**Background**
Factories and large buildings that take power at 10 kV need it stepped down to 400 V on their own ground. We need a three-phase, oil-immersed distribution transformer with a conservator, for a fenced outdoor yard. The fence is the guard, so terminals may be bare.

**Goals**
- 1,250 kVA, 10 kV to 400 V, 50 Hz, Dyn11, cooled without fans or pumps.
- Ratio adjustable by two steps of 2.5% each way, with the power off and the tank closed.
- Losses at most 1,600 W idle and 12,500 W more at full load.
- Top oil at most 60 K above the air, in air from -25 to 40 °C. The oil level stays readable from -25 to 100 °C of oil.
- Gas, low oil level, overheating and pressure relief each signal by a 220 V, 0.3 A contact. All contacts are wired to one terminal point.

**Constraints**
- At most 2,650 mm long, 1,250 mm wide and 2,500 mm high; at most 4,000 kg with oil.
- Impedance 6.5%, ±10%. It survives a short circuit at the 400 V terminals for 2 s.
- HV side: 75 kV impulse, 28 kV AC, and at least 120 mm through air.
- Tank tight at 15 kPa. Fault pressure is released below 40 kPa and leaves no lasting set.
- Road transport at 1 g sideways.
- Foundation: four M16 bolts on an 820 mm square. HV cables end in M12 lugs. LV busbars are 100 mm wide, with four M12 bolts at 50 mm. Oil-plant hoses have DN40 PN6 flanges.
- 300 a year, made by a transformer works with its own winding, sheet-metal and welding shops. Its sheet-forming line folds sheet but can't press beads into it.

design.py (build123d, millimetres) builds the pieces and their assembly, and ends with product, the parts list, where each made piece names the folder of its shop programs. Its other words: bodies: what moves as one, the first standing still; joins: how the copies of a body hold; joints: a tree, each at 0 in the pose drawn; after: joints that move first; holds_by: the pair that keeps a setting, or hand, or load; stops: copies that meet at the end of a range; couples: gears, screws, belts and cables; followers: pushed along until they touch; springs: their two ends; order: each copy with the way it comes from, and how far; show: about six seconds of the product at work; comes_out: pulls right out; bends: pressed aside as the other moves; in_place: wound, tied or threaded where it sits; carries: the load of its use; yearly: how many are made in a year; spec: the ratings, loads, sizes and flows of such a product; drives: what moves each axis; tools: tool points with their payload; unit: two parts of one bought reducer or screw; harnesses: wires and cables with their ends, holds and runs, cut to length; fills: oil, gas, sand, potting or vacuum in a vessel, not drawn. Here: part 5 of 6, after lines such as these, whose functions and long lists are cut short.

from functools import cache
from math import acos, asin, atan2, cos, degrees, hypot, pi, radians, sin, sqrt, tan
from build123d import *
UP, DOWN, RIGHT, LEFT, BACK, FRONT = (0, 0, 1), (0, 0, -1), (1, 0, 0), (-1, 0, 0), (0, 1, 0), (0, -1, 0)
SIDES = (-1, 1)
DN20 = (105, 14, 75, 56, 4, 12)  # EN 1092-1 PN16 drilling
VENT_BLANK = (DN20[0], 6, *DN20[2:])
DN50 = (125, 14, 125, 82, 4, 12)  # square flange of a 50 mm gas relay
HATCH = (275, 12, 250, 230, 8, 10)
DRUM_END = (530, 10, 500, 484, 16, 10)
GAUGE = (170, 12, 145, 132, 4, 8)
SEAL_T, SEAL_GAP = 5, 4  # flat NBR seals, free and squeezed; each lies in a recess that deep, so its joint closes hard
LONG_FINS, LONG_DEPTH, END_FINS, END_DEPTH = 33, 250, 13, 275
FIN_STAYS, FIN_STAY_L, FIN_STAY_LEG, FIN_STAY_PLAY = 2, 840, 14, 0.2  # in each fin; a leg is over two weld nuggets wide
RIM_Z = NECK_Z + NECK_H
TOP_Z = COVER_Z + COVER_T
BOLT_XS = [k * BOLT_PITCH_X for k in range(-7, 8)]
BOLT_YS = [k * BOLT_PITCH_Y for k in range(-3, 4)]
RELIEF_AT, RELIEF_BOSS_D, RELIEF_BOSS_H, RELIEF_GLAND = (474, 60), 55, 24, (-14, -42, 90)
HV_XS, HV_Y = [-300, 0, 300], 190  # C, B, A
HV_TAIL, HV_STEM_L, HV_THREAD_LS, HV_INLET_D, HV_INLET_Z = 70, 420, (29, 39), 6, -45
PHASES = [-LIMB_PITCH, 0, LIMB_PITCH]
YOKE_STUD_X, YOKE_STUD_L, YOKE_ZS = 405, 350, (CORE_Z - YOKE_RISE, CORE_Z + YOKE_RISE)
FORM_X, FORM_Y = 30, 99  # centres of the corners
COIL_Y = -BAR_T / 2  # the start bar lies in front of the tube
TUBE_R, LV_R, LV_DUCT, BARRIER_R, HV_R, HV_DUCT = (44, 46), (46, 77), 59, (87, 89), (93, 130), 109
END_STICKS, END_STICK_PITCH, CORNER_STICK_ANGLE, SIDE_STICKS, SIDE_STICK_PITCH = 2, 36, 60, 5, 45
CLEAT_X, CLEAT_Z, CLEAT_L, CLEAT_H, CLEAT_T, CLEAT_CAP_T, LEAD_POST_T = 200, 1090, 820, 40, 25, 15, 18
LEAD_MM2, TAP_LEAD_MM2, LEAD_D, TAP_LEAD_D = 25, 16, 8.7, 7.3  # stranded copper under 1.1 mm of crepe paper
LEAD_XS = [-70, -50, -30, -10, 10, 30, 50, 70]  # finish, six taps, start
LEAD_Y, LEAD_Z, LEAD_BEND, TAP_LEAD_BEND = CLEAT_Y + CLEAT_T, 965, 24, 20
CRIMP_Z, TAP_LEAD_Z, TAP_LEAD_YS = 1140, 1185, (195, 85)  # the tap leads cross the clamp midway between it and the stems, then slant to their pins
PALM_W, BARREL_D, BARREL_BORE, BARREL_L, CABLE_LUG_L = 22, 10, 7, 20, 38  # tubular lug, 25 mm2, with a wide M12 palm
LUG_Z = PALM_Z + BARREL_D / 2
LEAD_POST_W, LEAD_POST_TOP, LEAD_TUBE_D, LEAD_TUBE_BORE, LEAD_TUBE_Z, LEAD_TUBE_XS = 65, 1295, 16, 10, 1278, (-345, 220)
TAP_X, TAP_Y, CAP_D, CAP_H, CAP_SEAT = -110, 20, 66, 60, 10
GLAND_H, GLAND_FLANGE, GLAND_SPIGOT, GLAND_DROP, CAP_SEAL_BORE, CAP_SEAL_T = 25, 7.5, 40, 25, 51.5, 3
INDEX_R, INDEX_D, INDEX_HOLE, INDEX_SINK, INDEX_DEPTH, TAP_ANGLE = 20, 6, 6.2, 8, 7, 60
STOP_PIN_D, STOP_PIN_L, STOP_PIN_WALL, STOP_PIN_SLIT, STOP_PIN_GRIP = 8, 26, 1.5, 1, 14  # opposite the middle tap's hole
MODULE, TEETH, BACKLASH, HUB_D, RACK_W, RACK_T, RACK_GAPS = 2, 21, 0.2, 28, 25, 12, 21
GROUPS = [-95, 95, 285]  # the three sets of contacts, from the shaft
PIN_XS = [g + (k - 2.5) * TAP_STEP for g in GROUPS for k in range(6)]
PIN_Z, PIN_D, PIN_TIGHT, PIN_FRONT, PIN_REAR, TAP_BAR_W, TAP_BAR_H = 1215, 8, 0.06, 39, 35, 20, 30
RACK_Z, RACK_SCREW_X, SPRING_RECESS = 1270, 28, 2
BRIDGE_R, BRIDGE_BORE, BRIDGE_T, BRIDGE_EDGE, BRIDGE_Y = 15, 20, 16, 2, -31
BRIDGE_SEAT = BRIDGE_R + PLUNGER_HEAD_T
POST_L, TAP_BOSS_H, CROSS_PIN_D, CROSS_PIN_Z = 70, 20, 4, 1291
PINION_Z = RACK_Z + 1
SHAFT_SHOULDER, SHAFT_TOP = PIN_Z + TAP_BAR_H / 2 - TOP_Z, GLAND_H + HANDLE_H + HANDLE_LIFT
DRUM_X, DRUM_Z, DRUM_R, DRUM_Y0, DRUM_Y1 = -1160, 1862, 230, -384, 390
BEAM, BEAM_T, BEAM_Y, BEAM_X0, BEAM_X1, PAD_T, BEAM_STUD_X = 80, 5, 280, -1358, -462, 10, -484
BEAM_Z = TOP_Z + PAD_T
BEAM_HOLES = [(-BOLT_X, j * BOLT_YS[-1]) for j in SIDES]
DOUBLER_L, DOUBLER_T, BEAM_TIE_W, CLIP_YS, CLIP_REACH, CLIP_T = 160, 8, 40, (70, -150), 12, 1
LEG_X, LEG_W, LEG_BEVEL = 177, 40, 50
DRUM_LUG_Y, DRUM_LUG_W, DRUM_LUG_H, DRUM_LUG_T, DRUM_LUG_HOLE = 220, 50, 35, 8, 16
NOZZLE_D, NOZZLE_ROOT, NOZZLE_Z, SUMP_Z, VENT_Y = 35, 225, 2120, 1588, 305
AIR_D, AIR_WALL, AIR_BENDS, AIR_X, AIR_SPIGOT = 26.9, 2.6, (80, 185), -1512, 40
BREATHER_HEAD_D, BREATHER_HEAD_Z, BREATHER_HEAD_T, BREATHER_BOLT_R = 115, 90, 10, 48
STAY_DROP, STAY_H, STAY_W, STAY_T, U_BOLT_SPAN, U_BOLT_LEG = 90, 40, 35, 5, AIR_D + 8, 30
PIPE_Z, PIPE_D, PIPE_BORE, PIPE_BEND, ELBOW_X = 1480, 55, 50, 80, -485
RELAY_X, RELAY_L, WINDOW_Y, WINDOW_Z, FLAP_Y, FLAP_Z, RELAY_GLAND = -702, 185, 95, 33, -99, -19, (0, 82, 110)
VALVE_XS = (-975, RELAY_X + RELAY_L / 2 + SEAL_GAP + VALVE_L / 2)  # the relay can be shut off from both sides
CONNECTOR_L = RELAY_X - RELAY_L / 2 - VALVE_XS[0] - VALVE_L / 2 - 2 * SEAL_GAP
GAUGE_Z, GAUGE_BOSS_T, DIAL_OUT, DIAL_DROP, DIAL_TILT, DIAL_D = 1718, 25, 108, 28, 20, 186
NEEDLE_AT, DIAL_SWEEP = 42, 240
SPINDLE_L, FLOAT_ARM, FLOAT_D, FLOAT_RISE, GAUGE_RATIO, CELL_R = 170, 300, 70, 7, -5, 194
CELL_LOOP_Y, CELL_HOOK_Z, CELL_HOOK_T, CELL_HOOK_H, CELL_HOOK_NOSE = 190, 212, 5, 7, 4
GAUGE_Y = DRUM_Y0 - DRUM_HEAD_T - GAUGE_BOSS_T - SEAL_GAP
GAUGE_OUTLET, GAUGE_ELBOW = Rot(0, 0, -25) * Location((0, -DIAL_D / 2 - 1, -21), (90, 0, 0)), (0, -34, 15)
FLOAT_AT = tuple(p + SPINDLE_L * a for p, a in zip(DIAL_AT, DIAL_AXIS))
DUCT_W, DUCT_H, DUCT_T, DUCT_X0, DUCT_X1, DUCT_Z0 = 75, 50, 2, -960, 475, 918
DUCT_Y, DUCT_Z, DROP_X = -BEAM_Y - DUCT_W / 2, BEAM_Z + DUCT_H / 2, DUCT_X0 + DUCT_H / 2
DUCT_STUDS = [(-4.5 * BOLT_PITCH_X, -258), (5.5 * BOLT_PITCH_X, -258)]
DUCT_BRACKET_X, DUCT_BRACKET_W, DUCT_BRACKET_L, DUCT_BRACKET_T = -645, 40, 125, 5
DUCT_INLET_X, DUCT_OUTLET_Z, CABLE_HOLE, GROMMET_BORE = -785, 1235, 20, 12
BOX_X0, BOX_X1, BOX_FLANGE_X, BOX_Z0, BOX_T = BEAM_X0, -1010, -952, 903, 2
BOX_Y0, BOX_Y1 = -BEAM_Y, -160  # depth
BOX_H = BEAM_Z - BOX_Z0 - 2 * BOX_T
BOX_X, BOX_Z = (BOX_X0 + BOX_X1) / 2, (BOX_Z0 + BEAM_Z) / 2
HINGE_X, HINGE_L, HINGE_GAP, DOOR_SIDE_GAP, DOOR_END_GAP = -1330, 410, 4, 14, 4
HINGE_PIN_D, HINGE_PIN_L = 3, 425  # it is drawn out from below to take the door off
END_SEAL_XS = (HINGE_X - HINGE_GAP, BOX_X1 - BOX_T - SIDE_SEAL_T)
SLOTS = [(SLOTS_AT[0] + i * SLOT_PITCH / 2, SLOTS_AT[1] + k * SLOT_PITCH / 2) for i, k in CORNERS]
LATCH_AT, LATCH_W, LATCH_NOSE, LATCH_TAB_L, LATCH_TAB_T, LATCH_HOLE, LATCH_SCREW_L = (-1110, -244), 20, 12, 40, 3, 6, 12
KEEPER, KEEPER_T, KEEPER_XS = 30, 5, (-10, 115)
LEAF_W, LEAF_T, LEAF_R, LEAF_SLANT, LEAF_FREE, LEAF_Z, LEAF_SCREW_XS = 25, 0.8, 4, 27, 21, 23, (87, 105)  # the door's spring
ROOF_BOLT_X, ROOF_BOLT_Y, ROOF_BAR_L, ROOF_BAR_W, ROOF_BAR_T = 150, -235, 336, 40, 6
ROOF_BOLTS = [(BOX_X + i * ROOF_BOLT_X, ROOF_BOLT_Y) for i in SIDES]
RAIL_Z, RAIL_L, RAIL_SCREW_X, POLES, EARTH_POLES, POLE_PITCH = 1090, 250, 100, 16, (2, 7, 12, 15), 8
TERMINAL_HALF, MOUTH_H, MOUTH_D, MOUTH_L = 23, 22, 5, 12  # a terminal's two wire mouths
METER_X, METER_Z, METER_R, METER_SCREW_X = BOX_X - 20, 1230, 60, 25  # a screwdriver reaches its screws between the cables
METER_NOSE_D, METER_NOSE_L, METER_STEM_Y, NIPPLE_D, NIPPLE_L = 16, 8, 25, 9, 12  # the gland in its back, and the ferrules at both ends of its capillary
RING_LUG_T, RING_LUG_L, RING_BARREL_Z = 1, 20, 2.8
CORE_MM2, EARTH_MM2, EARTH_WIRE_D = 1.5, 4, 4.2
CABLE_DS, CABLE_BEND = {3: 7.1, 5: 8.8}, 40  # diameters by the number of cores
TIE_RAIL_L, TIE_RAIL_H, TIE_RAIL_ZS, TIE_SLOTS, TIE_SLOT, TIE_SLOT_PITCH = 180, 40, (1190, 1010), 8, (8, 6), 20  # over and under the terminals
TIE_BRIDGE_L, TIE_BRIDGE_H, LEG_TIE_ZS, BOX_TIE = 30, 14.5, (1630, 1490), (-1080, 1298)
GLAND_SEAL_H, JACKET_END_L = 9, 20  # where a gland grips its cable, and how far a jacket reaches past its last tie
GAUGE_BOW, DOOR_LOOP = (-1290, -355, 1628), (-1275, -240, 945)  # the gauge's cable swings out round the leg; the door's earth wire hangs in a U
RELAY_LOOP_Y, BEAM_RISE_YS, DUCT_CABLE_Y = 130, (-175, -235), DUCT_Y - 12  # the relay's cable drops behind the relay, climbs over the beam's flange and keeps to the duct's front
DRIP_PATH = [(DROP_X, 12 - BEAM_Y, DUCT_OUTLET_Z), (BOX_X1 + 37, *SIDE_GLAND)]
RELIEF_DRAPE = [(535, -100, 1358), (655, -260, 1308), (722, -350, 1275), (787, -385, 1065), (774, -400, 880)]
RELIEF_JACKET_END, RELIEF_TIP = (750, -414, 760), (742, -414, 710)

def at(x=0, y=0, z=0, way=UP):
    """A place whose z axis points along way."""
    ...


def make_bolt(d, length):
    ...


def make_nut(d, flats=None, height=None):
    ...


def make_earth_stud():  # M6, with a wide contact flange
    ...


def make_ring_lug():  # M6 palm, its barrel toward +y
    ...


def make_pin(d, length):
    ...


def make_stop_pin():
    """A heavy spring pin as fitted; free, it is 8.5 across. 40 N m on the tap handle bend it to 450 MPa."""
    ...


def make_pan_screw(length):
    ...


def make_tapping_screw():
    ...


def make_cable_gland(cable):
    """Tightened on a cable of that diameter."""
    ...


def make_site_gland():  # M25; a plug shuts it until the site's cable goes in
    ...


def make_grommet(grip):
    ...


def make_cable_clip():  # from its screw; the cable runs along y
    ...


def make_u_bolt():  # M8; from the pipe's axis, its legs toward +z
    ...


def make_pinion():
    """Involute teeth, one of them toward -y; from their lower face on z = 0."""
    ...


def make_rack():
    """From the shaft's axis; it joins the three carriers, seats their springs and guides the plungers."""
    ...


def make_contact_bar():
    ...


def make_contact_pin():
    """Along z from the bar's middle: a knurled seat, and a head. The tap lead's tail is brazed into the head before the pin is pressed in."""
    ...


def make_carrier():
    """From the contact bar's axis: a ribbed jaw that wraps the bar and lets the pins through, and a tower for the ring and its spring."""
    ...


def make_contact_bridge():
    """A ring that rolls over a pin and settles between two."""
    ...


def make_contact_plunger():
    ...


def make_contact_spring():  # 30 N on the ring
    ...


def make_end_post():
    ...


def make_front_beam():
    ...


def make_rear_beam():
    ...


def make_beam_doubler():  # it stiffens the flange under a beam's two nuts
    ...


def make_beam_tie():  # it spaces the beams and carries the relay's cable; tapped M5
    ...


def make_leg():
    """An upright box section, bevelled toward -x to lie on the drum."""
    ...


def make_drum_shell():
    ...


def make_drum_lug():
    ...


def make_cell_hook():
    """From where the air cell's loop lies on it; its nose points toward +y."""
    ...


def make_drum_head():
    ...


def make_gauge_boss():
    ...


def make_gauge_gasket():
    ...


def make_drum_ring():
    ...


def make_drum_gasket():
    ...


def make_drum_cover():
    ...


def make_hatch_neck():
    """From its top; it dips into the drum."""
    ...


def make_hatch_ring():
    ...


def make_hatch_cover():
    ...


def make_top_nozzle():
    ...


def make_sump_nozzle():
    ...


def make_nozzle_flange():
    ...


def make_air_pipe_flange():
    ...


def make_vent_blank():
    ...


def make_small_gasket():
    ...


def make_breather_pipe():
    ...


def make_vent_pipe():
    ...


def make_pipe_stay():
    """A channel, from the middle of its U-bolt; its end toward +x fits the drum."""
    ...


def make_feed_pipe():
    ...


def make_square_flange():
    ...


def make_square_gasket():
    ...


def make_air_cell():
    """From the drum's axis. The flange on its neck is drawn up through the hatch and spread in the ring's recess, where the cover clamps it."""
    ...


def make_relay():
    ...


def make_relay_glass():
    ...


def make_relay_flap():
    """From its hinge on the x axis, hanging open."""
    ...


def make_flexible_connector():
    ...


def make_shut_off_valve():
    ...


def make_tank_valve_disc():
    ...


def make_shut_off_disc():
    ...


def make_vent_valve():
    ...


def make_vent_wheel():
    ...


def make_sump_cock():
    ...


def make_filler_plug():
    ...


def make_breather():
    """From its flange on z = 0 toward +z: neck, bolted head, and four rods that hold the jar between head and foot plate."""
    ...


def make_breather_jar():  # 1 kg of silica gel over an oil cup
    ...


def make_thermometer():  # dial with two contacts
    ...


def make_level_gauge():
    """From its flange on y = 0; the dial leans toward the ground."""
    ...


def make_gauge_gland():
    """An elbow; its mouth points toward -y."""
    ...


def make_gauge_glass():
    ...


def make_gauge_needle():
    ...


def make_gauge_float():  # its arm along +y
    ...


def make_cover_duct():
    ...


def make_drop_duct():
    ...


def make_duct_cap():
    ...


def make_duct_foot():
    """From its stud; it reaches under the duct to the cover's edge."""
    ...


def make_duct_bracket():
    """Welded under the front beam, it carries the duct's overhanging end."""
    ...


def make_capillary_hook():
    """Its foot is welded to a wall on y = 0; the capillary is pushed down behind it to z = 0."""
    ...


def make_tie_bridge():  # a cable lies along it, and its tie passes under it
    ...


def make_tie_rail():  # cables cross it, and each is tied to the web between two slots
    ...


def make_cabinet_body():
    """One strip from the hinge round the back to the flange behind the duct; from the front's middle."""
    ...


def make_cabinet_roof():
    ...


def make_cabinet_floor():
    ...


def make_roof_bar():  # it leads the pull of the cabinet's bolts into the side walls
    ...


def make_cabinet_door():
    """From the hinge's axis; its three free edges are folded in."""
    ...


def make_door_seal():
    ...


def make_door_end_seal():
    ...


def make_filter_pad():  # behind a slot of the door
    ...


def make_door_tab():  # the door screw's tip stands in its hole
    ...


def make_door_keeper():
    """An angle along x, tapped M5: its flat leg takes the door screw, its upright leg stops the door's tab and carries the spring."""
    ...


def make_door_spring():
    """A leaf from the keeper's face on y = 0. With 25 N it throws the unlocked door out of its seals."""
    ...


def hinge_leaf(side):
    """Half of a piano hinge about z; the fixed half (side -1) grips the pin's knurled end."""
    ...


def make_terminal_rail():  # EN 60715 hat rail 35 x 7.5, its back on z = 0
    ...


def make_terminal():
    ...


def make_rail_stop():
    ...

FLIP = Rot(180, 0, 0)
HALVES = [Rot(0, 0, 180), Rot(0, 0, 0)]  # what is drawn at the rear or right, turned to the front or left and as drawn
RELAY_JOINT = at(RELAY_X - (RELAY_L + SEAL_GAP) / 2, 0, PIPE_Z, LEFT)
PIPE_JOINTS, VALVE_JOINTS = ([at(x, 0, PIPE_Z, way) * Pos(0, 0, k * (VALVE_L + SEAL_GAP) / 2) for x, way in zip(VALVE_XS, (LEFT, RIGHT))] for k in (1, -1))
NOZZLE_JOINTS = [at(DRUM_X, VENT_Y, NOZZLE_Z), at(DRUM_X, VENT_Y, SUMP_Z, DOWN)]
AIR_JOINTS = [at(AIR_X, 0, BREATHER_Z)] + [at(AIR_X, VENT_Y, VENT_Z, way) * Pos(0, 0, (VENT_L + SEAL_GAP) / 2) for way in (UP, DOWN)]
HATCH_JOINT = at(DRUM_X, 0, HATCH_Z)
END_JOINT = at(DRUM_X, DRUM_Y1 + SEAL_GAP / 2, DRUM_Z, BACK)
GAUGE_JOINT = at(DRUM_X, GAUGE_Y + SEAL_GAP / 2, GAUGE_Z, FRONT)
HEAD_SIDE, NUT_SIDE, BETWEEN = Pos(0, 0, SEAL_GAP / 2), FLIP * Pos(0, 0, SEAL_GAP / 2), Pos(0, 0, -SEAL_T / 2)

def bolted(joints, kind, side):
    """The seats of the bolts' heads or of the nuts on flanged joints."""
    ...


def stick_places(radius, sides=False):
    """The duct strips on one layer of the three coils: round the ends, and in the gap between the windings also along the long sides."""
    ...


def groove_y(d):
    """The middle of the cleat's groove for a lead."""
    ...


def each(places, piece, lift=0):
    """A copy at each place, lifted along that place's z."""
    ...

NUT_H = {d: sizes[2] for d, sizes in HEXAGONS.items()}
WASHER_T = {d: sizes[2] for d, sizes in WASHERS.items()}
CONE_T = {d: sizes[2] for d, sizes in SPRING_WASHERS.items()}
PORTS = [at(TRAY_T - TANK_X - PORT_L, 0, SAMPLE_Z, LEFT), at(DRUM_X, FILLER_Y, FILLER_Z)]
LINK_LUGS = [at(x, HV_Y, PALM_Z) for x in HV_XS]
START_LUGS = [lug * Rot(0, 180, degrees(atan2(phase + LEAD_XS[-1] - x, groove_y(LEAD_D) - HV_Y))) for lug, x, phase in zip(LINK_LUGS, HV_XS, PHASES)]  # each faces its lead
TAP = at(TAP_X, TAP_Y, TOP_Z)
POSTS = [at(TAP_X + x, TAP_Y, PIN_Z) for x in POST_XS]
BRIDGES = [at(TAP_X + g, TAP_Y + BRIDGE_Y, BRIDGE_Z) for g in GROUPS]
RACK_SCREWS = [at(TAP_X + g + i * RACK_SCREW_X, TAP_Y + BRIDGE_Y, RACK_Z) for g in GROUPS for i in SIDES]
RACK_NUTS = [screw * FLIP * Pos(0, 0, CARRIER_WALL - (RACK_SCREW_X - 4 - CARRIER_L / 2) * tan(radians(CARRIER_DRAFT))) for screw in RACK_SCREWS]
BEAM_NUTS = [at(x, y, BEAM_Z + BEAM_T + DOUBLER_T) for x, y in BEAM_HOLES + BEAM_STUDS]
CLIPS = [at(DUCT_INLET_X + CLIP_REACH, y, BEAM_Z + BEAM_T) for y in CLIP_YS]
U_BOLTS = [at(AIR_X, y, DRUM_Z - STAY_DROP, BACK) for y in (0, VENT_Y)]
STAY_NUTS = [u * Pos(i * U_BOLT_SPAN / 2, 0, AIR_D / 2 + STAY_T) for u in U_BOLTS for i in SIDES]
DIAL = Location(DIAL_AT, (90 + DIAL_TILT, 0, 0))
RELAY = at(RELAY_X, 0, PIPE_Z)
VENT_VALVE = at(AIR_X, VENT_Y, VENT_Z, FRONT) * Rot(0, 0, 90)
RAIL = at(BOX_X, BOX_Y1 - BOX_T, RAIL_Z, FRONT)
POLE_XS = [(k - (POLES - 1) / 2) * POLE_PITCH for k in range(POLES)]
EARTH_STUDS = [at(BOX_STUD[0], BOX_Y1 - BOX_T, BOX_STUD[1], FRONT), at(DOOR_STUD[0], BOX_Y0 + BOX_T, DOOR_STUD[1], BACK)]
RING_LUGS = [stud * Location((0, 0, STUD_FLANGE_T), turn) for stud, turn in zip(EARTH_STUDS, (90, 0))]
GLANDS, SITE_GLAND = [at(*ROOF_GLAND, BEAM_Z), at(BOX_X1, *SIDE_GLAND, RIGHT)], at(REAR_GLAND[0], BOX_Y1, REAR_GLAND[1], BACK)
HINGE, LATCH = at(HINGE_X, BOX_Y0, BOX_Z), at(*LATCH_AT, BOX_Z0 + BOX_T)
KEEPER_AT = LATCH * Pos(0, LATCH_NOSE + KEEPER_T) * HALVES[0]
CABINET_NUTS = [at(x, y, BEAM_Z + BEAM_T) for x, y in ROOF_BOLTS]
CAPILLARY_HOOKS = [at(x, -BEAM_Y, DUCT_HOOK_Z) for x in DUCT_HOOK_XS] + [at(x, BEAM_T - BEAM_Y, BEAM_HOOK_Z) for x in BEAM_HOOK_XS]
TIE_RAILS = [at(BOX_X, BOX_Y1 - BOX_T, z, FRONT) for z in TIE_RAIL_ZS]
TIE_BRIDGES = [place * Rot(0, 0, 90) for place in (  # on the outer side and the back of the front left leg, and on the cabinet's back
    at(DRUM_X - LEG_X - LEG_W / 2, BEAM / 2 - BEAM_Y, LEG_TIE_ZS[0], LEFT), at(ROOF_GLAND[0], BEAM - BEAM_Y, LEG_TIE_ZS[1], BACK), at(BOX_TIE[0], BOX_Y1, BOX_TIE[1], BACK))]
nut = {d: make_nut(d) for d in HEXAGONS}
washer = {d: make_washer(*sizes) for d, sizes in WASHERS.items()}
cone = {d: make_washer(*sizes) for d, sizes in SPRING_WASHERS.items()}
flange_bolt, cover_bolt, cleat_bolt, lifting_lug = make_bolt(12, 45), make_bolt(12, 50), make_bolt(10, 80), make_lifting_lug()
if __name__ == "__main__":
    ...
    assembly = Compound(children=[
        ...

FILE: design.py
        TAP * Pos(-INDEX_R, 0, GLAND_H - STOP_PIN_GRIP) * make_stop_pin(),  # Stop pin
        TAP * Pos(0, 0, SHAFT_TOP) * washer[5],  # Handle washer
        TAP * Pos(0, 0, SHAFT_TOP + WASHER_T[5]) * cone[5],  # Handle lock washer
        TAP * Pos(0, 0, SHAFT_TOP + WASHER_T[5] + CONE_T[5]) * make_pan_screw(10),  # Handle screw
        at(TAP_X, TAP_Y, PINION_Z) * make_pinion(),  # Pinion
        at(TAP_X, TAP_Y - HUB_D / 2, CROSS_PIN_Z, BACK) * make_pin(CROSS_PIN_D, HUB_D),  # Cross pin
        at(TAP_X, TAP_Y, RACK_Z) * make_rack(),  # Rack
        *each(RACK_SCREWS, make_pan_screw(30), RACK_T),  # Rack screw
        *each(RACK_NUTS, nut[5]),  # Rack nut
        *each(RACK_NUTS, nut[5], NUT_H[5]),  # Rack lock nut
        at(TAP_X, TAP_Y, PIN_Z) * make_contact_bar(),  # Contact bar
        *each([at(TAP_X + x, TAP_Y, PIN_Z, BACK) for x in PIN_XS], make_contact_pin()),  # Contact pin
        *each([at(TAP_X + g, TAP_Y, PIN_Z) for g in GROUPS], make_carrier()),  # Carrier
        *each([b * at(way=BACK) for b in BRIDGES], make_contact_bridge(), -BRIDGE_T / 2),  # Contact bridge
        *each(BRIDGES, make_contact_plunger(), BRIDGE_R),  # Contact plunger
        *each(BRIDGES, make_contact_spring(), BRIDGE_SEAT),  # Contact spring
        *each(POSTS, make_end_post(), TAP_BAR_H / 2),  # End post
        *each([p * FLIP for p in POSTS], cone[8], TAP_BAR_H / 2),  # Post washer
        *each([p * FLIP for p in POSTS], make_bolt(8, 110), TAP_BAR_H / 2 + CONE_T[8]),  # Post bolt

        at((BEAM_X0 + BEAM_X1) / 2, -BEAM_Y, BEAM_Z + BEAM / 2) * make_front_beam(),  # Front beam
        at((BEAM_X0 + BEAM_X1) / 2, BEAM_Y, BEAM_Z + BEAM / 2) * make_rear_beam(),  # Rear beam
        *each([at(BEAM_X1 - DOUBLER_L / 2, y, BEAM_Z + BEAM_T) for _, y in BEAM_HOLES], make_beam_doubler()),  # Beam doubler
        at(DUCT_INLET_X + CLIP_REACH, 0, BEAM_Z) * make_beam_tie(),  # Beam tie
        *each(CLIPS, make_cable_clip()),  # Cable clip
        *each(CLIPS, make_pan_screw(8), 2 * CLIP_T),  # Clip screw
        *each([at(x, y, RIM_Z, DOWN) for x, y in BEAM_HOLES], make_bolt(12, 70)),  # Beam bolt
        *each(BEAM_NUTS, cone[12]),  # Beam washer
        *each(BEAM_NUTS, nut[12], CONE_T[12]),  # Beam nut
        *each([at(DRUM_X, j * (BEAM_Y - BEAM / 2), BEAM_Z + BEAM) * h * Pos(LEG_X, 0) for j in SIDES for h in HALVES], make_leg()),  # Leg
        at(DRUM_X, 0, DRUM_Z) * make_drum_shell(),  # Drum shell
        *each([at(DRUM_X, j * DRUM_LUG_Y, DRUM_Z + DRUM_R) for j in SIDES], make_drum_lug()),  # Drum lug
        *each([at(DRUM_X, j * CELL_LOOP_Y, DRUM_Z + CELL_HOOK_Z) for j in SIDES], make_cell_hook()),  # Cell hook
        at(DRUM_X, DRUM_Y0, DRUM_Z, FRONT) * make_drum_head(),  # Drum head
        END_JOINT * NUT_SIDE * make_drum_ring(),  # Drum ring
        END_JOINT * BETWEEN * make_drum_gasket(),  # Drum gasket
        END_JOINT * HEAD_SIDE * make_drum_cover(),  # Drum cover
        HATCH_JOINT * NUT_SIDE * Pos(0, 0, HATCH[1]) * make_hatch_neck(),  # Hatch neck
        HATCH_JOINT * NUT_SIDE * make_hatch_ring(),  # Hatch ring
        HATCH_JOINT * HEAD_SIDE * make_hatch_cover(),  # Hatch cover
        *each(bolted([END_JOINT], DRUM_END, HEAD_SIDE), make_bolt(10, 35)),  # Drum bolt
        *each(bolted([HATCH_JOINT], HATCH, HEAD_SIDE), make_bolt(10, 40)),  # Hatch bolt
        *each(bolted([END_JOINT], DRUM_END, NUT_SIDE) + bolted([HATCH_JOINT], HATCH, NUT_SIDE), nut[10]),  # Drum nut
        NOZZLE_JOINTS[0] * NUT_SIDE * make_top_nozzle(),  # Top nozzle
        NOZZLE_JOINTS[1] * NUT_SIDE * make_sump_nozzle(),  # Sump nozzle
        *each([j * NUT_SIDE for j in NOZZLE_JOINTS], make_nozzle_flange()),  # Nozzle flange
        *each([j * BETWEEN for j in NOZZLE_JOINTS + AIR_JOINTS], make_small_gasket()),  # Small gasket
        PORTS[1] * make_filler_plug(),  # Filler plug
        NOZZLE_JOINTS[1] * HEAD_SIDE * make_sump_cock(),  # Sump cock
        *each(bolted(NOZZLE_JOINTS, DN20, HEAD_SIDE), make_bolt(12, 30)),  # Nozzle bolt
        HATCH_JOINT * make_breather_pipe(),  # Breather pipe
        NOZZLE_JOINTS[0] * make_vent_pipe(),  # Vent pipe
        *each([j * HEAD_SIDE for j in AIR_JOINTS[:2] + NOZZLE_JOINTS[:1]], make_air_pipe_flange()),  # Air pipe flange
        *each(bolted(AIR_JOINTS[:2], DN20, HEAD_SIDE), flange_bolt),  # Air pipe bolt
        *each(bolted(AIR_JOINTS[2:], VENT_BLANK, HEAD_SIDE), make_bolt(12, 40)),  # Vent blank bolt
        *each(bolted(AIR_JOINTS, DN20, NUT_SIDE), nut[12]),  # Air pipe nut
        *each([at(AIR_X, y + AIR_D / 2, DRUM_Z - STAY_DROP) for y in (0, VENT_Y)], make_pipe_stay()),  # Pipe stay
        *each(U_BOLTS, make_u_bolt()),  # U-bolt
        *each(STAY_NUTS, cone[8]),  # Stay washer
        *each(STAY_NUTS, nut[8], CONE_T[8]),  # Stay nut
        AIR_JOINTS[0] * NUT_SIDE * make_breather(),  # Breather
        AIR_JOINTS[0] * NUT_SIDE * Pos(0, 0, BREATHER_HEAD_Z + BREATHER_HEAD_T) * make_breather_jar(),  # Breather jar
        VENT_VALVE * make_vent_valve(),  # Vent valve
        VENT_VALVE * make_vent_wheel(),  # Vent wheel
        AIR_JOINTS[2] * HEAD_SIDE * make_vent_blank(),  # Vent blank
        at(DRUM_X, 0, DRUM_Z) * make_air_cell(),  # Air cell
        GAUGE_JOINT * NUT_SIDE * make_gauge_boss(),  # Gauge boss
        GAUGE_JOINT * BETWEEN * make_gauge_gasket(),  # Gauge gasket
        at(DRUM_X, GAUGE_Y, GAUGE_Z) * make_level_gauge(),  # Level gauge
        DIAL * GAUGE_OUTLET * make_gauge_gland(),  # Gauge gland
        DIAL * make_gauge_glass(),  # Gauge glass
        DIAL * Rot(0, 0, -NEEDLE_AT) * make_gauge_needle(),  # Gauge needle
        Location(FLOAT_AT, (FLOAT_RISE, 0, 0)) * make_gauge_float(),  # Gauge float
        *each(bolted([GAUGE_JOINT], GAUGE, HEAD_SIDE), make_bolt(8, 25)),  # Gauge bolt
        at(DRUM_X, 0, PIPE_Z) * make_feed_pipe(),  # Feed pipe
        *each([j * HEAD_SIDE for j in PIPE_JOINTS], make_square_flange()),  # Square flange
        *each([j * BETWEEN for j in PIPE_JOINTS + VALVE_JOINTS + [RELAY_JOINT]], make_square_gasket()),  # Square gasket
        at(VALVE_XS[0], 0, PIPE_Z) * make_shut_off_valve(),  # Shut-off valve
        at(VALVE_XS[0], 0, PIPE_Z) * make_shut_off_disc(),  # Shut-off disc
        at(VALVE_XS[1], 0, PIPE_Z) * make_shut_off_valve(),  # Tank valve
        at(VALVE_XS[1], 0, PIPE_Z) * make_tank_valve_disc(),  # Tank valve disc
        at(RELAY_X - RELAY_L / 2 - SEAL_GAP - CONNECTOR_L / 2, 0, PIPE_Z) * make_flexible_connector(),  # Flexible connector

        *each(bolted(PIPE_JOINTS, DN50, HEAD_SIDE), make_bolt(12, 70)),  # Valve bolt
        *each(bolted(VALVE_JOINTS, DN50, NUT_SIDE), nut[12]),  # Valve nut
        RELAY * make_relay(),  # Gas relay
        *each([RELAY * at(0, j * (WINDOW_Y - 8), WINDOW_Z, (0, j, 0)) for j in SIDES], make_relay_glass()),  # Relay glass
        RELAY * Pos(0, FLAP_Y, FLAP_Z) * make_relay_flap(),  # Relay flap
        *each(bolted([RELAY_JOINT], DN50, HEAD_SIDE), flange_bolt),  # Relay bolt
        *each(bolted([RELAY_JOINT], DN50, NUT_SIDE), nut[12]),  # Relay nut

        at(DROP_X, DUCT_Y, DUCT_Z) * make_cover_duct(),  # Cover duct
        at(DROP_X, DUCT_Y, DUCT_Z, RIGHT) * make_drop_duct(),  # Drop duct
        at(DUCT_X1, DUCT_Y, DUCT_Z, RIGHT) * make_duct_cap(),  # Duct cap
        *each([at(x, y, TOP_Z) for x, y in DUCT_STUDS], make_duct_foot()),  # Duct foot
        *each([at(x, y, BEAM_Z) for x, y in DUCT_STUDS], nut[12]),  # Duct nut
        at(DUCT_BRACKET_X, DUCT_Y + (DUCT_BRACKET_L - DUCT_W) / 2, BEAM_Z - DUCT_BRACKET_T) * make_duct_bracket(),  # Duct bracket
        at(DUCT_BRACKET_X, DUCT_Y, BEAM_Z - DUCT_BRACKET_T, DOWN) * make_tapping_screw(),  # Duct screw
        *each(CAPILLARY_HOOKS, make_capillary_hook()),  # Capillary hook
        *each(TIE_BRIDGES, make_tie_bridge()),  # Tie bridge
        *each(TIE_RAILS, make_tie_rail()),  # Tie rail
        at(DROP_X, -BEAM_Y - DUCT_T / 2, DUCT_OUTLET_Z, BACK) * make_grommet(DUCT_T),  # Grommet
        at(DUCT_INLET_X, (BEAM_T - DUCT_T) / 2 - BEAM_Y, DUCT_Z, BACK) * make_grommet(DUCT_T + BEAM_T),  # Beam grommet
        at(BOX_X, BOX_Y0, BOX_Z) * make_cabinet_body(),  # Cabinet body
        at(BOX_X, (BOX_Y0 + BOX_Y1) / 2, BEAM_Z - BOX_T) * make_cabinet_roof(),  # Cabinet roof
        at(BOX_X, (BOX_Y0 + BOX_Y1) / 2, BOX_Z0) * make_cabinet_floor(),  # Cabinet floor
        at(BOX_X, ROOF_BOLT_Y, BEAM_Z - BOX_T, DOWN) * make_roof_bar(),  # Roof bar
        HINGE * make_cabinet_door(),  # Cabinet door
        HINGE * hinge_leaf(-1),  # Fixed hinge leaf
        HINGE * hinge_leaf(1),  # Door hinge leaf
        HINGE * Pos(0, 0, HINGE_L / 2 - HINGE_PIN_L) * make_pin(HINGE_PIN_D, HINGE_PIN_L),  # Hinge pin
        at(BOX_X1 - BOX_T, BOX_Y0 + BOX_T, BOX_Z0 + BOX_T) * make_door_seal(),  # Door seal
        *each([at(x, BOX_Y0 + BOX_T, BOX_Z + k * BOX_H / 2, (-k, 0, 0)) for k, x in zip(SIDES, END_SEAL_XS)], make_door_end_seal()),  # Door end seal
        *each([at(x, BOX_Y0 + BOX_T, z, BACK) for x, z in SLOTS], make_filter_pad()),  # Filter pad
        LATCH * Pos(0, LATCH_NOSE - LATCH_TAB_L / 2, DOOR_END_GAP + BOX_T) * make_door_tab(),  # Door tab
        KEEPER_AT * make_door_keeper(),  # Door keeper
        KEEPER_AT * Pos(0, KEEPER_T, LEAF_Z) * make_door_spring(),  # Door spring
        *each([KEEPER_AT * at(x, KEEPER_T + LEAF_T, LEAF_Z, BACK) for x in LEAF_SCREW_XS], make_pan_screw(8)),  # Spring screw
        at(*LATCH_AT, BOX_Z0, DOWN) * make_pan_screw(LATCH_SCREW_L),  # Door screw
        *each([at(x, y, BEAM_Z - BOX_T - ROOF_BAR_T, DOWN) for x, y in ROOF_BOLTS], make_bolt(8, 25)),  # Cabinet bolt
        *each(CABINET_NUTS, cone[8]),  # Cabinet washer
        *each(CABINET_NUTS, nut[8], CONE_T[8]),  # Cabinet nut
        RAIL * make_terminal_rail(),  # Terminal rail
        *each([RAIL * Pos(x, 0) for k, x in enumerate(POLE_XS) if k not in EARTH_POLES], make_terminal()),  # Terminal
        *each([RAIL * Pos(POLE_XS[k], 0) for k in EARTH_POLES], make_terminal()),  # Earth terminal
        *each([RAIL * Pos(x, 0) for x in (POLE_XS[0] - POLE_PITCH, POLE_XS[-1] + POLE_PITCH)], make_rail_stop()),  # Rail stop
        *each(EARTH_STUDS, make_earth_stud()),  # Earth stud
        *each(RING_LUGS, make_ring_lug()),  # Earth lug
        *each(RING_LUGS, cone[6], RING_LUG_T),  # Earth stud washer
        *each(RING_LUGS, nut[6], RING_LUG_T + CONE_T[6]),  # Earth nut
        *each([RAIL * Pos(i * RAIL_SCREW_X, 0, 1) for i in SIDES], make_pan_screw(10)),  # Rail screw
        *each([RAIL * Pos(i * RAIL_SCREW_X, 0) * FLIP for i in SIDES], nut[5], BOX_T),  # Rail nut
        GLANDS[0] * make_cable_gland(CABLE_DS[3]),  # Cable gland
        GLANDS[1] * make_cable_gland(CABLE_DS[5]),  # Side gland
        *each([g * FLIP for g in GLANDS], make_nut(16, 20, 4), BOX_T),  # Gland nut
        SITE_GLAND * make_site_gland(),  # Site gland
        SITE_GLAND * FLIP * Pos(0, 0, BOX_T) * make_nut(25, 30, 4),  # Site gland nut
        at(METER_X, BOX_Y1, METER_Z, BACK) * make_thermometer(),  # Thermometer
        *each([at(METER_X + i * METER_SCREW_X, BOX_Y1 - BOX_T, METER_Z, FRONT) for i in SIDES], make_pan_screw(10)),  # Thermometer screw
    ])


# ---------------------------------------------------------------- Product

PAINT, CAST_GREY, VALVE_GREY = "#98a4a1 paint", "#8f9bab paint", "#3d4442 paint"
GLAZE, PAPER, EARTH_GREEN = "#33292c plastic", "#a9773f plastic", "#8fb83a plastic"
STAINLESS_SPRING = {"material": "stainless spring steel 301", "finish": "stainless steel"}


def made(material, finish, *names, **more):
    return {n: {"folder": n.lower().replace(" ", "_"), "material": material, "finish": finish, **more} for n in names}


def bought(name, *names, **more):
    return {n: {"bought": name, **more} for n in names}


def unit(name, *parts):
    """A bought unit from (piece, material, finish, grams)."""
    return {n: {"bought": name, "material": material, "finish": finish, "grams": grams} for n, material, finish, grams in parts}


def thread(male, d, pitch, z0, z1, spots=((0, 0),)):
    return [{"male": male, "d": d, "pitch": pitch, "from": [x, y, z0], "to": [x, y, z1]} for x, y in spots]


def c(name, *numbers):
    """Copies by number; the first if none is given."""
    return [f"{name}-{n}" for n in numbers or (1,)]


def run(name, count, skip=0):
    return c(name, *range(skip + 1, skip + count + 1))


def join(how, firsts, seconds):
    """Joins copies in turn; the longer list is shared evenly among the shorter."""
    count = max(len(firsts), len(seconds))
    return [[firsts[k * len(firsts) // count], seconds[k * len(seconds) // count], how] for k in range(count)]


def put(copies, way=None, travel=60):
    return {"put": copies, "from": way, "travel": travel} if way else {"put": copies}


def pair(copies, ways, travel=60):
    """Half of the copies from each of two ways."""
    half = len(copies) // 2
    return [put(copies[:half], ways[0], travel), put(copies[half:], ways[1], travel)]


def singly(copies, way, travel):
    return [put([copy], way, travel) for copy in copies]


def led(copies, *path):
    return {"put": copies, "path": path}


def wound(copies):
    return {"put": copies, "in_place": "wound"}


def group(name, *steps):
    return {"group": name, "steps": list(steps)}


ACROSS, ALONG = (FRONT, BACK), (LEFT, RIGHT)
STICKS = len(stick_places(LV_DUCT)) // len(PHASES)
GAP_STICKS = STICKS + 2 * SIDE_STICKS
LONG_STAYS, END_STAYS = FIN_STAYS * LONG_FINS, FIN_STAYS * END_FINS
RIM_SIDES = (len(BOLT_XS), len(BOLT_XS) - 1, len(BOLT_YS) - len(BEAM_HOLES), len(BOLT_YS))
CLAMPS = run("Lower clamp", 2) + c("Upper front clamp") + c("Upper rear clamp")
LINKS = c("Left link") + c("Middle link") + c("Right link") + c("Neutral link")


def coil_steps(k):  # each layer is wound over the one before on one mandrel, with its sticks and rings laid in; here they slide together
    n = k + 1
    return group(
        f"coil {n}", put(c("LV coil", n)), put(c("Start bar", n), UP, 700), put(c("Finish bar", n), FRONT, 150), put(c("Bar cover", n), FRONT),
        wound(run("Inner edge strip", 2, 2 * k)), wound(run("Outer edge strip", 2, 2 * k)),
        put(c("Core tube", n), DOWN, 700), put(run("Cooling stick", STICKS, k * STICKS), DOWN, 700),
        put(run("Main gap stick", GAP_STICKS, k * GAP_STICKS), DOWN, 700), put(c("Barrier", n), DOWN, 700),
        put(run("Barrier stick", GAP_STICKS, k * GAP_STICKS), DOWN, 700), *singly(c("Inner end ring", 2 * n) + c("Outer end ring", 2 * n), DOWN, 700),
        put(c("HV coil", n), DOWN, 700), *singly(c("Inner end ring", 2 * n - 1) + c("Outer end ring", 2 * n - 1), DOWN, 60),
        put(run("Cooling stick", STICKS, (3 + k) * STICKS), DOWN, 700), wound(c("Coil band", n)), put([LINKS[k]], UP))


def clamp_steps(k, *more):
    return group(f"clamp {k + 1}", put([CLAMPS[k]]), put(run("Clamp rib", 6, 6 * k), ACROSS[k % 2]), *more)


def yoke_stud_steps(k):
    ends = [step for name in ("Yoke washer", "Yoke nut", "Yoke lock nut") for step in pair(run(name, 4, 4 * k), ACROSS)]
    return [put(run("Yoke stud", 2, 2 * k), BACK, YOKE_STUD_L), *ends]


def hv_bushing_steps(n):
    head = ("HV stem seal", "HV cap", "HV nut", "HV lock nut", "HV washer", "HV spring washer", "HV terminal nut")
    return group(
        f"HV bushing {n}", put(c("HV stem", n)), put(c("HV stem key", n), DOWN),
        *[put(c(name, n), UP, HV_STEM_L) for name in ("HV board washer", "HV stem sleeve", "HV insulator")], *[put(c(name, n), UP) for name in head])


def fin_stay_steps(count, skip, way):
    """The deeper stay of each fin goes in first."""
    return [put(run("Fin stay", count, skip)[n::FIN_STAYS], way, 200) for n in reversed(range(FIN_STAYS))]


def tie_rod_steps(name):
    """The rods end inside the clamps' channels; what goes on the two upper ends behind the links comes in under them."""
    return [*pair(run(name, 8), (DOWN, DOWN), 40), led(c(name, 9, 12), (0, 0, 27), (0, -150, 0)), led(run(name, 4, 12), (0, 0, 27), (0, 150, 0)),
            *[led(c(name, n), (0, 0, 27), (30 * i, 0, 0), (0, 0, -20), (0, -150, 0)) for n, i in zip((10, 11), SIDES)]]


def long_wall_steps(k):
    n, out, inward = k + 1, ACROSS[k], ACROSS[1 - k]
    return group(
        f"long wall {n}", put(c("Long fin wall", n)), *fin_stay_steps(LONG_STAYS, k * LONG_STAYS, inward), put(c("Long top tie", n) + c("Long low tie", n), out),
        *[put(run(name, 2, 2 * k), inward) for name in ("Wing stay", "Wing plate", "Wing post")])


def end_wall_steps(k):
    n, out, inward = k + 1, ALONG[k], ALONG[1 - k]
    return group(
        f"end wall {n}", put(c("End fin wall", n)), *fin_stay_steps(END_STAYS, 2 * LONG_STAYS + k * END_STAYS, inward),
        put(c("End top tie", n) + c("End low tie", n), out))


CAP_OFF = 360 * (GLAND_H - CAP_SEAT) / 2
DOOR_OPEN, LATCH_FREE, LATCH_OFF = 180, 7 * 360, 360 * (LATCH_SCREW_L - BOX_T) / 0.8
VALVES = ("shut-off valve", "tank valve", "drain valve", "vent valve")
DOOR_EARTH = c("Earth stud", 2) + c("Earth lug", 2) + c("Earth stud washer", 2) + c("Earth nut", 2)
RAIL_BLOCKS = run("Terminal", POLES - len(EARTH_POLES)) + run("Earth terminal", len(EARTH_POLES)) + run("Rail stop", 2)


# ---------------------------------------------------------------- Wiring
#
# Supply: 10 kV, 72.2 A from the site's breaker, on the three HV stems. Each coil carries 41.7 A, and 44 A on the lowest tap.
#   HV line A, B, C     two papered 25 mm2 leads, each in its own lug on the stem: the start of that phase's coil, and the finish of C, A or B, which gives Dyn11
#   Taps A, B, C        six papered 16 mm2 leads from the coil to the tap changer's pins
# Load: 400 V, 1804 A from the four flags, through bars, links and flexibles; it has no wire.
# Signals: 220 V, 0.3 A a contact, from the site's protection panel, which fuses them at 6 A at most. The site's cable comes through the M25 gland,
# is tied to the lower rail and takes the terminals' lower mouths. The terminals count from the left; X14 and X15 are spare.
#   Level gauge cable   3 x 1.5 mm2: low level X1 and X2, earth X3
#   Thermometer cable   5 x 1.5 mm2: alarm X4 and X5, trip X6 and X7, earth X8; a capillary joins the dial to its probe
#   Gas relay cable     5 x 1.5 mm2: alarm X9 and X10, trip X11 and X12, earth X13
#   Relief valve lead   3 x 1.5 mm2: contact and earth; it hangs loose until the site connects it
# Earth: core, strap, upper rear clamp (studs and tie rods bond the other three), hanger rods, cover, bond, tank, earth boss.
# The rail joins the earth terminals, and the site's earth core goes to X16.
#   Cabinet earth       4 mm2 from its stainless stud to X16
#   Door earth          4 mm2, fine-stranded, from its stainless stud to X3

LINES, TAPS = "CBA", (4, 5, 3, 6, 2, 7)  # both from the left
LEAD_AMPS, CONTACT_AMPS = 44, 0.3
GAUGE_CORES = [("LEVEL 1", "brown"), ("LEVEL 2", "blue"), ("PE", "green-yellow")]
METER_CORES = [("HEAT ALARM 1", "brown"), ("HEAT ALARM 2", "blue"), ("HEAT TRIP 1", "black"), ("HEAT TRIP 2", "grey"), ("PE", "green-yellow")]
RELAY_CORES = [("GAS ALARM 1", "brown"), ("GAS ALARM 2", "blue"), ("GAS TRIP 1", "black"), ("GAS TRIP 2", "grey"), ("PE", "green-yellow")]
RELIEF_CORES = [("RELIEF 1", "brown"), ("RELIEF 2", "blue"), ("PE", "green-yellow")]
GAUGE_POLES, METER_POLES, RELAY_POLES = (range(earth + 1 - len(cores), earth + 1) for earth, cores in zip(EARTH_POLES, (GAUGE_CORES, METER_CORES, RELAY_CORES)))
CORE_L = 66  # a core's free length in the cabinet, with enough to spare for a new ferrule


def spot(place, *offset):
    return tuple((place * Pos(*offset)).position)


def heading(place, way):
    return tuple((place * Pos(way)).position - place.position)


def wire_end(copy, by, point, out, **more):
    return {"on": copy, "by": by, "at": point, "out": out, **more}


def grip(copy, point, along, **more):
    return {"by": copy, "at": point, "along": along, **more}


def tie(copy, point, along):
    return {"tie": copy, "at": point, "along": along}


def way_round(first, corners, last, radius):
    with BuildLine() as path:
        FilletPolyline(first["at"], *corners, last["at"], radius=radius)
    return path.wire()


def dressed(first, corners, last, radius):
    """A lead bent by hand from one end or hold to the next: its free length and its corners."""
    return [round(way_round(first, corners, last, radius).length), *corners]


def laid(first, corners, last, radius):
    """A cable led round those corners: its free length and the points of its bends."""
    path = way_round(first, corners, last, radius)
    return [round(path.length), *[tuple(arc @ k) for arc in path.order_edges() if arc.geom_type == GeomType.CIRCLE for k in (0, 0.5, 1)]]


def coil_lead(k, u, d):
    """A lead's end on the HV coil's rear face, the corner where it turns up, and its hold in the cleat."""
    x, y, face = PHASES[k] + u, groove_y(d), COIL_Y + FORM_Y + sqrt(HV_R[1] ** 2 - max(abs(u) - FORM_X, 0) ** 2)
    return wire_end(f"HV coil-{k + 1}", "lead", (x, face, LEAD_Z), BACK), (x, y, LEAD_Z), grip("Lead cleat-1", (x, y, CLEAT_Z), UP)


def stem_lug(k, n):
    """It is crimped on once its lead is through the post or the tube, and goes on its stem once the cover is on."""
    lug, copy = (LINK_LUGS + START_LUGS)[n], f"Cable lug-{n + 1}"
    return wire_end(f"HV stem-{k + 1}", "ring M12", spot(lug, 0, CABLE_LUG_L, BARREL_D / 2), heading(lug, BACK), drawn=copy, fitted_in_place=True, after=copy)


def line_harness(k):
    """The two leads on one HV stem: the start of its own coil, and the finish of the coil before it in the delta."""
    start, start_knee, start_cleat = coil_lead(k, LEAD_XS[-1], LEAD_D)
    finish, finish_knee, finish_cleat = coil_lead((k + 1) % 3, LEAD_XS[0], LEAD_D)
    upper, lower = stem_lug(k, k), stem_lug(k, k + 3)
    x, behind_stem = finish_knee[0], (HV_XS[k], LEAD_Y, LUG_Z)
    holds = {"start cleat": start_cleat, "finish cleat": finish_cleat}
    own = ["start", *dressed(start, [start_knee], start_cleat, LEAD_BEND), "start cleat", *dressed(start_cleat, [(*start_knee[:2], lower["at"][2])], lower, LEAD_BEND)]
    link = ["finish", *dressed(finish, [finish_knee], finish_cleat, LEAD_BEND), "finish cleat"]
    if x > HV_XS[k]:  # a short link passes through a post
        link += dressed(finish_cleat, [(x, LEAD_Y, LUG_Z), behind_stem], upper, LEAD_BEND)
    else:  # the long one lies in the tube, and is bound to both its ends with crepe paper tape
        (x0, x1), (left, right) = LEAD_TUBE_XS, (grip("tape", (u, LEAD_Y, LEAD_TUBE_Z), RIGHT, on="Lead tube-1") for u in LEAD_TUBE_XS)
        holds |= {"tube left": left, "tube right": right}
        link += [*dressed(finish_cleat, [(x, LEAD_Y, LEAD_TUBE_Z)], left, LEAD_BEND), "tube left", x1 - x0, "tube right",
                 *dressed(right, [(x1 + LEAD_BEND, LEAD_Y, LEAD_TUBE_Z), behind_stem], upper, LEAD_BEND)]
    return {
        "name": f"HV line {LINES[k]}", "after": "Lead cleat-1",
        "ends": {"start": start, "finish": finish, "upper lug": upper, "lower lug": lower}, "holds": holds,
        "runs": [{"via": [*own, "lower lug"], "dressed": True}, {"via": [*link, "upper lug"], "dressed": True}],
        "wires": [[f"HV {LINES[k]}", f"{a}.1", f"{b}.1", f"{LEAD_MM2} mm2 brown paper", LEAD_AMPS] for a, b in (("start", "lower lug"), ("finish", "upper lug"))]}


def tap_harness(k):
    """Each tap's lead ends over the cleat. Once the cover is on, a sleeve crimps it to the tail that is silver-soldered into its pin, and is papered."""
    ends, holds, runs, wires = {}, {}, [], []
    for n, (tap, u) in enumerate(zip(TAPS, LEAD_XS[1:-1]), len(TAPS) * k):
        coil, knee, cleat = coil_lead(k, u, TAP_LEAD_D)
        (x, y, _), pin_x, copy = knee, TAP_X + PIN_XS[n], f"Contact pin-{n + 1}"
        crimp = {"by": "splice", "at": (x, y, CRIMP_Z), "along": UP, "after": "@cover"}
        pin = wire_end(copy, "solder", (pin_x, TAP_Y + PIN_REAR, PIN_Z), BACK, after=copy)
        over = [(x, y, TAP_LEAD_Z), (x, TAP_LEAD_YS[0], TAP_LEAD_Z), (pin_x, TAP_LEAD_YS[1], PIN_Z)]
        ends |= {f"tap {tap}": coil, f"crimp {tap}": crimp, f"pin {tap}": pin}
        holds[f"cleat {tap}"] = cleat
        runs.append({"via": [f"tap {tap}", *dressed(coil, [knee], cleat, TAP_LEAD_BEND), f"cleat {tap}", CRIMP_Z - CLEAT_Z, f"crimp {tap}",
                             *dressed(crimp, over, pin, TAP_LEAD_BEND), f"pin {tap}"], "dressed": True})
        wires += [[f"TAP {LINES[k]}{tap}", f"{a} {tap}.1", f"{b} {tap}.1", f"{TAP_LEAD_MM2} mm2 brown paper", LEAD_AMPS] for a, b in (("tap", "crimp"), ("crimp", "pin"))]
    return {"name": f"Taps {LINES[k]}", "after": "Lead cleat-1", "ends": ends, "holds": holds, "runs": runs, "wires": wires}


def terminal(k, side):
    """A ferrule in a terminal's upper (1) or lower (-1) mouth."""
    earths = sum(pole <= k for pole in EARTH_POLES)
    copy = f"Earth terminal-{earths}" if k in EARTH_POLES else f"Terminal-{k + 1 - earths}"
    return wire_end(copy, "ferrule", spot(RAIL, POLE_XS[k], side * TERMINAL_HALF, MOUTH_H), (0, 0, side))


def rail_tie(n, pole, d):
    """On the web of the upper (1) or lower (2) tie rail that is nearest to that terminal."""
    return tie(f"Tie rail-{n}", spot(TIE_RAILS[n - 1], TIE_SLOT_PITCH * round(POLE_XS[pole] / TIE_SLOT_PITCH), 0, TIE_RAIL_H + d / 2), DOWN)


def bridge_tie(n, d):
    return tie(f"Tie bridge-{n}", spot(TIE_BRIDGES[n - 1], 0, 0, TIE_BRIDGE_H + d / 2), heading(TIE_BRIDGES[n - 1], RIGHT))


def signal_cable(sheath, cores, pins):
    """A unit's cable as far as its jacket goes, and its cores from there to those pins."""
    rows = [(str(n), net, colour, 0 if net == "PE" else CONTACT_AMPS) for n, (net, colour) in enumerate(cores, 1)]
    return {"cables": [{"kind": f"{len(cores)}x{CORE_MM2} {sheath} control cable", "d": CABLE_DS[len(cores)], "from": "unit", "to": "jacket",
                        "cores": [[net, n, n, colour, amps] for n, net, colour, amps in rows]}],
            "wires": [[net, f"jacket.{n}", pin, f"{CORE_MM2} mm2 {colour}", amps] for (n, net, colour, amps), pin in zip(rows, pins)]}


def cabinet_harness(name, source, cores, poles, holds, via):
    """From a unit through its holds to the upper tie rail, where the jacket ends and the cores fan out to their terminals."""
    rail = rail_tie(1, poles[len(poles) // 2], CABLE_DS[len(cores)])
    jacket = {"by": "strip", "at": spot(Pos(rail["at"]), 0, 0, -JACKET_END_L), "along": DOWN}
    mouths = {f"X{k + 1}": terminal(k, 1) for k in poles}
    return {
        "name": name, "after": "Thermometer bulb-1",
        "ends": {"unit": source, "jacket": jacket, **mouths}, "holds": {**holds, "rail": rail},
        "runs": [["unit", *via, "rail", JACKET_END_L, "jacket"], *[["jacket", CORE_L, mouth] for mouth in mouths]],
        **signal_cable("PUR", cores, [f"{mouth}.1" for mouth in mouths])}


def gauge_harness():
    """Under the drum, down the far side of the front left leg, and through the cabinet's roof."""
    d, outlet = CABLE_DS[3], DIAL * GAUGE_OUTLET
    source = wire_end("Gauge gland-1", "lead", spot(outlet, *GAUGE_ELBOW), heading(outlet, FRONT))
    holds = {"leg side": bridge_tie(1, d), "leg back": bridge_tie(2, d), "gland": grip("Cable gland-1", spot(GLANDS[0], 0, 0, GLAND_SEAL_H), DOWN)}
    return cabinet_harness("Level gauge cable", source, GAUGE_CORES, GAUGE_POLES, holds, [285, GAUGE_BOW, "leg side", 180, "leg back", 146, "gland", 195])


def meter_harness():
    source = wire_end("Thermometer-1", "lead", (METER_X, BOX_Y1 - METER_NOSE_L, METER_Z), FRONT)
    return cabinet_harness("Thermometer cable", source, METER_CORES, METER_POLES, {}, [64])


def relay_harness():
    """Along the beam tie, through two grommets into and out of the duct, and up into the cabinet's side."""
    d, source = CABLE_DS[5], wire_end("Gas relay-1", "lead", spot(RELAY, *RELAY_GLAND), BACK)
    rear, front = (grip(f"Cable clip-{n}", spot(clip, -CLIP_REACH, 0, CLIP_T + d / 2), FRONT) for n, clip in enumerate(CLIPS, 1))
    gland = grip("Side gland-1", spot(GLANDS[1], 0, 0, GLAND_SEAL_H), LEFT)
    (x, _, low), top, span = rear["at"], source["at"][2], (CLIP_YS[0] - CLIP_YS[1]) / 2
    holds = {"rear clip": rear, "tie": tie("Beam tie-1", (x, CLIP_YS[0] - span, low - CLIP_T), FRONT), "front clip": front, "gland": gland}
    loop = [(RELAY_X, RELAY_LOOP_Y, top), (x, RELAY_LOOP_Y, low)]
    ducts = [(x, BEAM_RISE_YS[0], low), (x, BEAM_RISE_YS[1], DUCT_Z), (x, DUCT_CABLE_Y, DUCT_Z), (DROP_X, DUCT_CABLE_Y, DUCT_Z), (DROP_X, DUCT_CABLE_Y, DUCT_OUTLET_Z)]
    via = [*laid(source, loop, rear, CABLE_BEND), "rear clip", span, "tie", span, "front clip", *laid(front, ducts + DRIP_PATH, gland, CABLE_BEND), "gland", 200]
    return cabinet_harness("Gas relay cable", source, RELAY_CORES, RELAY_POLES, holds, via)


def relief_harness():
    """Its silicone sheath bears the heat of cover and fins."""
    source = wire_end("Relief valve-1", "lead", spot(at(*RELIEF_AT, TOP_Z + RELIEF_BOSS_H), *RELIEF_GLAND), FRONT)
    jacket = {"by": "strip", "at": RELIEF_JACKET_END, "along": tuple(Vector(RELIEF_TIP) - Vector(RELIEF_JACKET_END))}
    return {
        "name": "Relief valve lead",
        "ends": {"unit": source, "jacket": jacket, "site": {"by": "open", "at": RELIEF_TIP, "out": UP, "row": BACK, "pitch": 4}},
        "runs": [["unit", 1015, *RELIEF_DRAPE, "jacket", 51, "site"]],
        **signal_cable("silicone", RELIEF_CORES, ["site.1", "site.2", "site.3"])}


def earth_harness(name, n, after, mouth, via, **more):
    """From a terminal to the ring lug on a stud; the stud is masked for painting, and carries no other lug."""
    lug = RING_LUGS[n - 1]
    stud = wire_end(f"Earth stud-{n}", "ring M6", spot(lug, 0, RING_LUG_L, RING_BARREL_Z), heading(lug, BACK), drawn=f"Earth lug-{n}")
    return {"name": name, "after": after, "ends": {"terminal": mouth, "stud": stud}, "runs": [["terminal", *via, "stud"]],
            "wires": [["PE", "terminal.1", "stud.1", f"{EARTH_MM2} mm2 green-yellow flex"]], **more}
